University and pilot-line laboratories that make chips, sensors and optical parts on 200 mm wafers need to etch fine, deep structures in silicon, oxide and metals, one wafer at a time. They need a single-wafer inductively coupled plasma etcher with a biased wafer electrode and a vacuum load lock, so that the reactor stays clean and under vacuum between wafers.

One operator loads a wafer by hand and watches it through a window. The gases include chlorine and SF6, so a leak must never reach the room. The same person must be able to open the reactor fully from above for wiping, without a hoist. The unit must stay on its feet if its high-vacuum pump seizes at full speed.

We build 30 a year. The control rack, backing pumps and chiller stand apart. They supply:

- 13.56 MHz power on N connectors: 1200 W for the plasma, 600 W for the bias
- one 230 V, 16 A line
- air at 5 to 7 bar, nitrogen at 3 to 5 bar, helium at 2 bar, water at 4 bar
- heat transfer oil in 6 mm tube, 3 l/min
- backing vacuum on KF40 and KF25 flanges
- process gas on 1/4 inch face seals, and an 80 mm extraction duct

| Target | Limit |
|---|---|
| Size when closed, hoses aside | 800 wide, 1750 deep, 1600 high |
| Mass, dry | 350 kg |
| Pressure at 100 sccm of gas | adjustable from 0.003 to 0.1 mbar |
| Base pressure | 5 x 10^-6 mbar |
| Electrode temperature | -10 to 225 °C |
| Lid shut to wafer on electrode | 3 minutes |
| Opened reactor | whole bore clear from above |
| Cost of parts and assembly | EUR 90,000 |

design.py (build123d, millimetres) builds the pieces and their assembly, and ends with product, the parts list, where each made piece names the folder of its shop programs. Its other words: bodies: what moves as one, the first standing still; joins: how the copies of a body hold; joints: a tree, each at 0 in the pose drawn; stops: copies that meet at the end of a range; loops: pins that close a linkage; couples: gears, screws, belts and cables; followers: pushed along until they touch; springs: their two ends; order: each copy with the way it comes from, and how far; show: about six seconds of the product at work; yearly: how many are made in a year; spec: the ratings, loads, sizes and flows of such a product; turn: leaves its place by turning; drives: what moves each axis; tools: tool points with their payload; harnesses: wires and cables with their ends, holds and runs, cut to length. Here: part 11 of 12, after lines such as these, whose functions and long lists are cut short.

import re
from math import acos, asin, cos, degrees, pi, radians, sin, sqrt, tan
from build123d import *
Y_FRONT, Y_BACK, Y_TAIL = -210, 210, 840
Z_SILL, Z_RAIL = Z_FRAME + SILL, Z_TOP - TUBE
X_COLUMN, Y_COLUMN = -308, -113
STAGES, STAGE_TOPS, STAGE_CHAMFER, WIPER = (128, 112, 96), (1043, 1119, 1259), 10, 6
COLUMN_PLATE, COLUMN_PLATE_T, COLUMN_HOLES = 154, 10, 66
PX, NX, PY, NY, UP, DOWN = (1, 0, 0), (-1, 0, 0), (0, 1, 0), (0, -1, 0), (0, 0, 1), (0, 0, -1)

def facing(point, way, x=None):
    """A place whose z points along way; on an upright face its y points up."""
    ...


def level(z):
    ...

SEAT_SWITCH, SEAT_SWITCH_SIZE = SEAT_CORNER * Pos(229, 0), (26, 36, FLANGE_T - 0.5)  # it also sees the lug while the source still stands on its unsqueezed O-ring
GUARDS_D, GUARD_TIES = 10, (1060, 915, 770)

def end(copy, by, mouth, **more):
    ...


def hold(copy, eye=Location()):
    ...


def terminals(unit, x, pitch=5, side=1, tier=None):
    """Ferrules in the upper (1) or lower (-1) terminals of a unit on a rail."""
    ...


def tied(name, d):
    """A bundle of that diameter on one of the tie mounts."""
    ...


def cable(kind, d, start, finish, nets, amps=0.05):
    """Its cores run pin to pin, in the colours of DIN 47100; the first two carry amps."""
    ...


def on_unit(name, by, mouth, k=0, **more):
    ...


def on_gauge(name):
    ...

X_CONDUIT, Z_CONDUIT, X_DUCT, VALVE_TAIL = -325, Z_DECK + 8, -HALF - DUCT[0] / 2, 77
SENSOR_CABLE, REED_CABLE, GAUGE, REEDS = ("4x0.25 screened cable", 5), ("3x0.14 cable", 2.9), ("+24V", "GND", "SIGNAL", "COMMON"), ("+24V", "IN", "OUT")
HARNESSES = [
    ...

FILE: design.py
    {"name": "Reactor guards", "after": "@rear panel",
     "ends": {"seat": on_unit("Seat switch", "lead", facing((8, -SEAT_SWITCH_SIZE[1] / 2, 13), NY)), "vacuum": on_gauge("Vacuum switch") | {"keyed": "numbered sleeves"},
              "seat input": terminals("Field controller", -2, 3.5), "vacuum input": terminals("Field controller", -20, 3.5)},
     "holds": {"top": tied("seat", SENSOR_CABLE[1]), **{f"tie {k}": tied(f"guards {k}", GUARDS_D) for k in range(len(GUARD_TIES))},
               "panel": hold("Panel grommet-1"), **{tie: tied(f"guards {tie}", GUARDS_D) for tie in ("rail", "rear", "front")}},
     "runs": [["seat", 110, "top", 100, "tie 0"], ["vacuum", 335, "tie 0"], {"via": ["tie 0", 146, "tie 1", 146, "tie 2", 142, "rail", 135, "panel", 150, "rear", 91, "front"], "cover": "ties"},
              ["front", 150, "seat input"], ["front", 145, "vacuum input"]],
     "cables": [cable(*SENSOR_CABLE, "seat input", "seat", ("+24V", "GND", "SEATED 1", "SEATED 2")), cable(*SENSOR_CABLE, "vacuum input", "vacuum", ("+24V", "GND", "PRESSURE", "VACUUM"))]},
    {"name": "Column", "after": "@rear panel",
     "ends": {"motor": end("Column base-1", "lead", facing((X_CONDUIT, Y_COLUMN + STAGES[0] / 2, Z_CONDUIT + COLUMN_PLATE_T), PY)), "driver": terminals("Column driver", 0)},
     "holds": {"gland": hold("Conduit gland-1", level(8.5))},
     "runs": [{"via": ["motor", 410, [-330, 136, Z_CONDUIT], [-338, Y_BACK, Z_CONDUIT], [-350, Y_BACK + 40, Z_RAIL], "gland"], "cover": "conduit 10"},
              ["gland", 475, [-345, -40, 500], "driver"]],
     "cables": [{"kind": "2x1.5 cable", "d": 6.9, "from": "driver", "to": "motor", "cores": [["LIFT+", "1", "1", "brown", 4], ["LIFT-", "2", "2", "blue", 4]]}]},
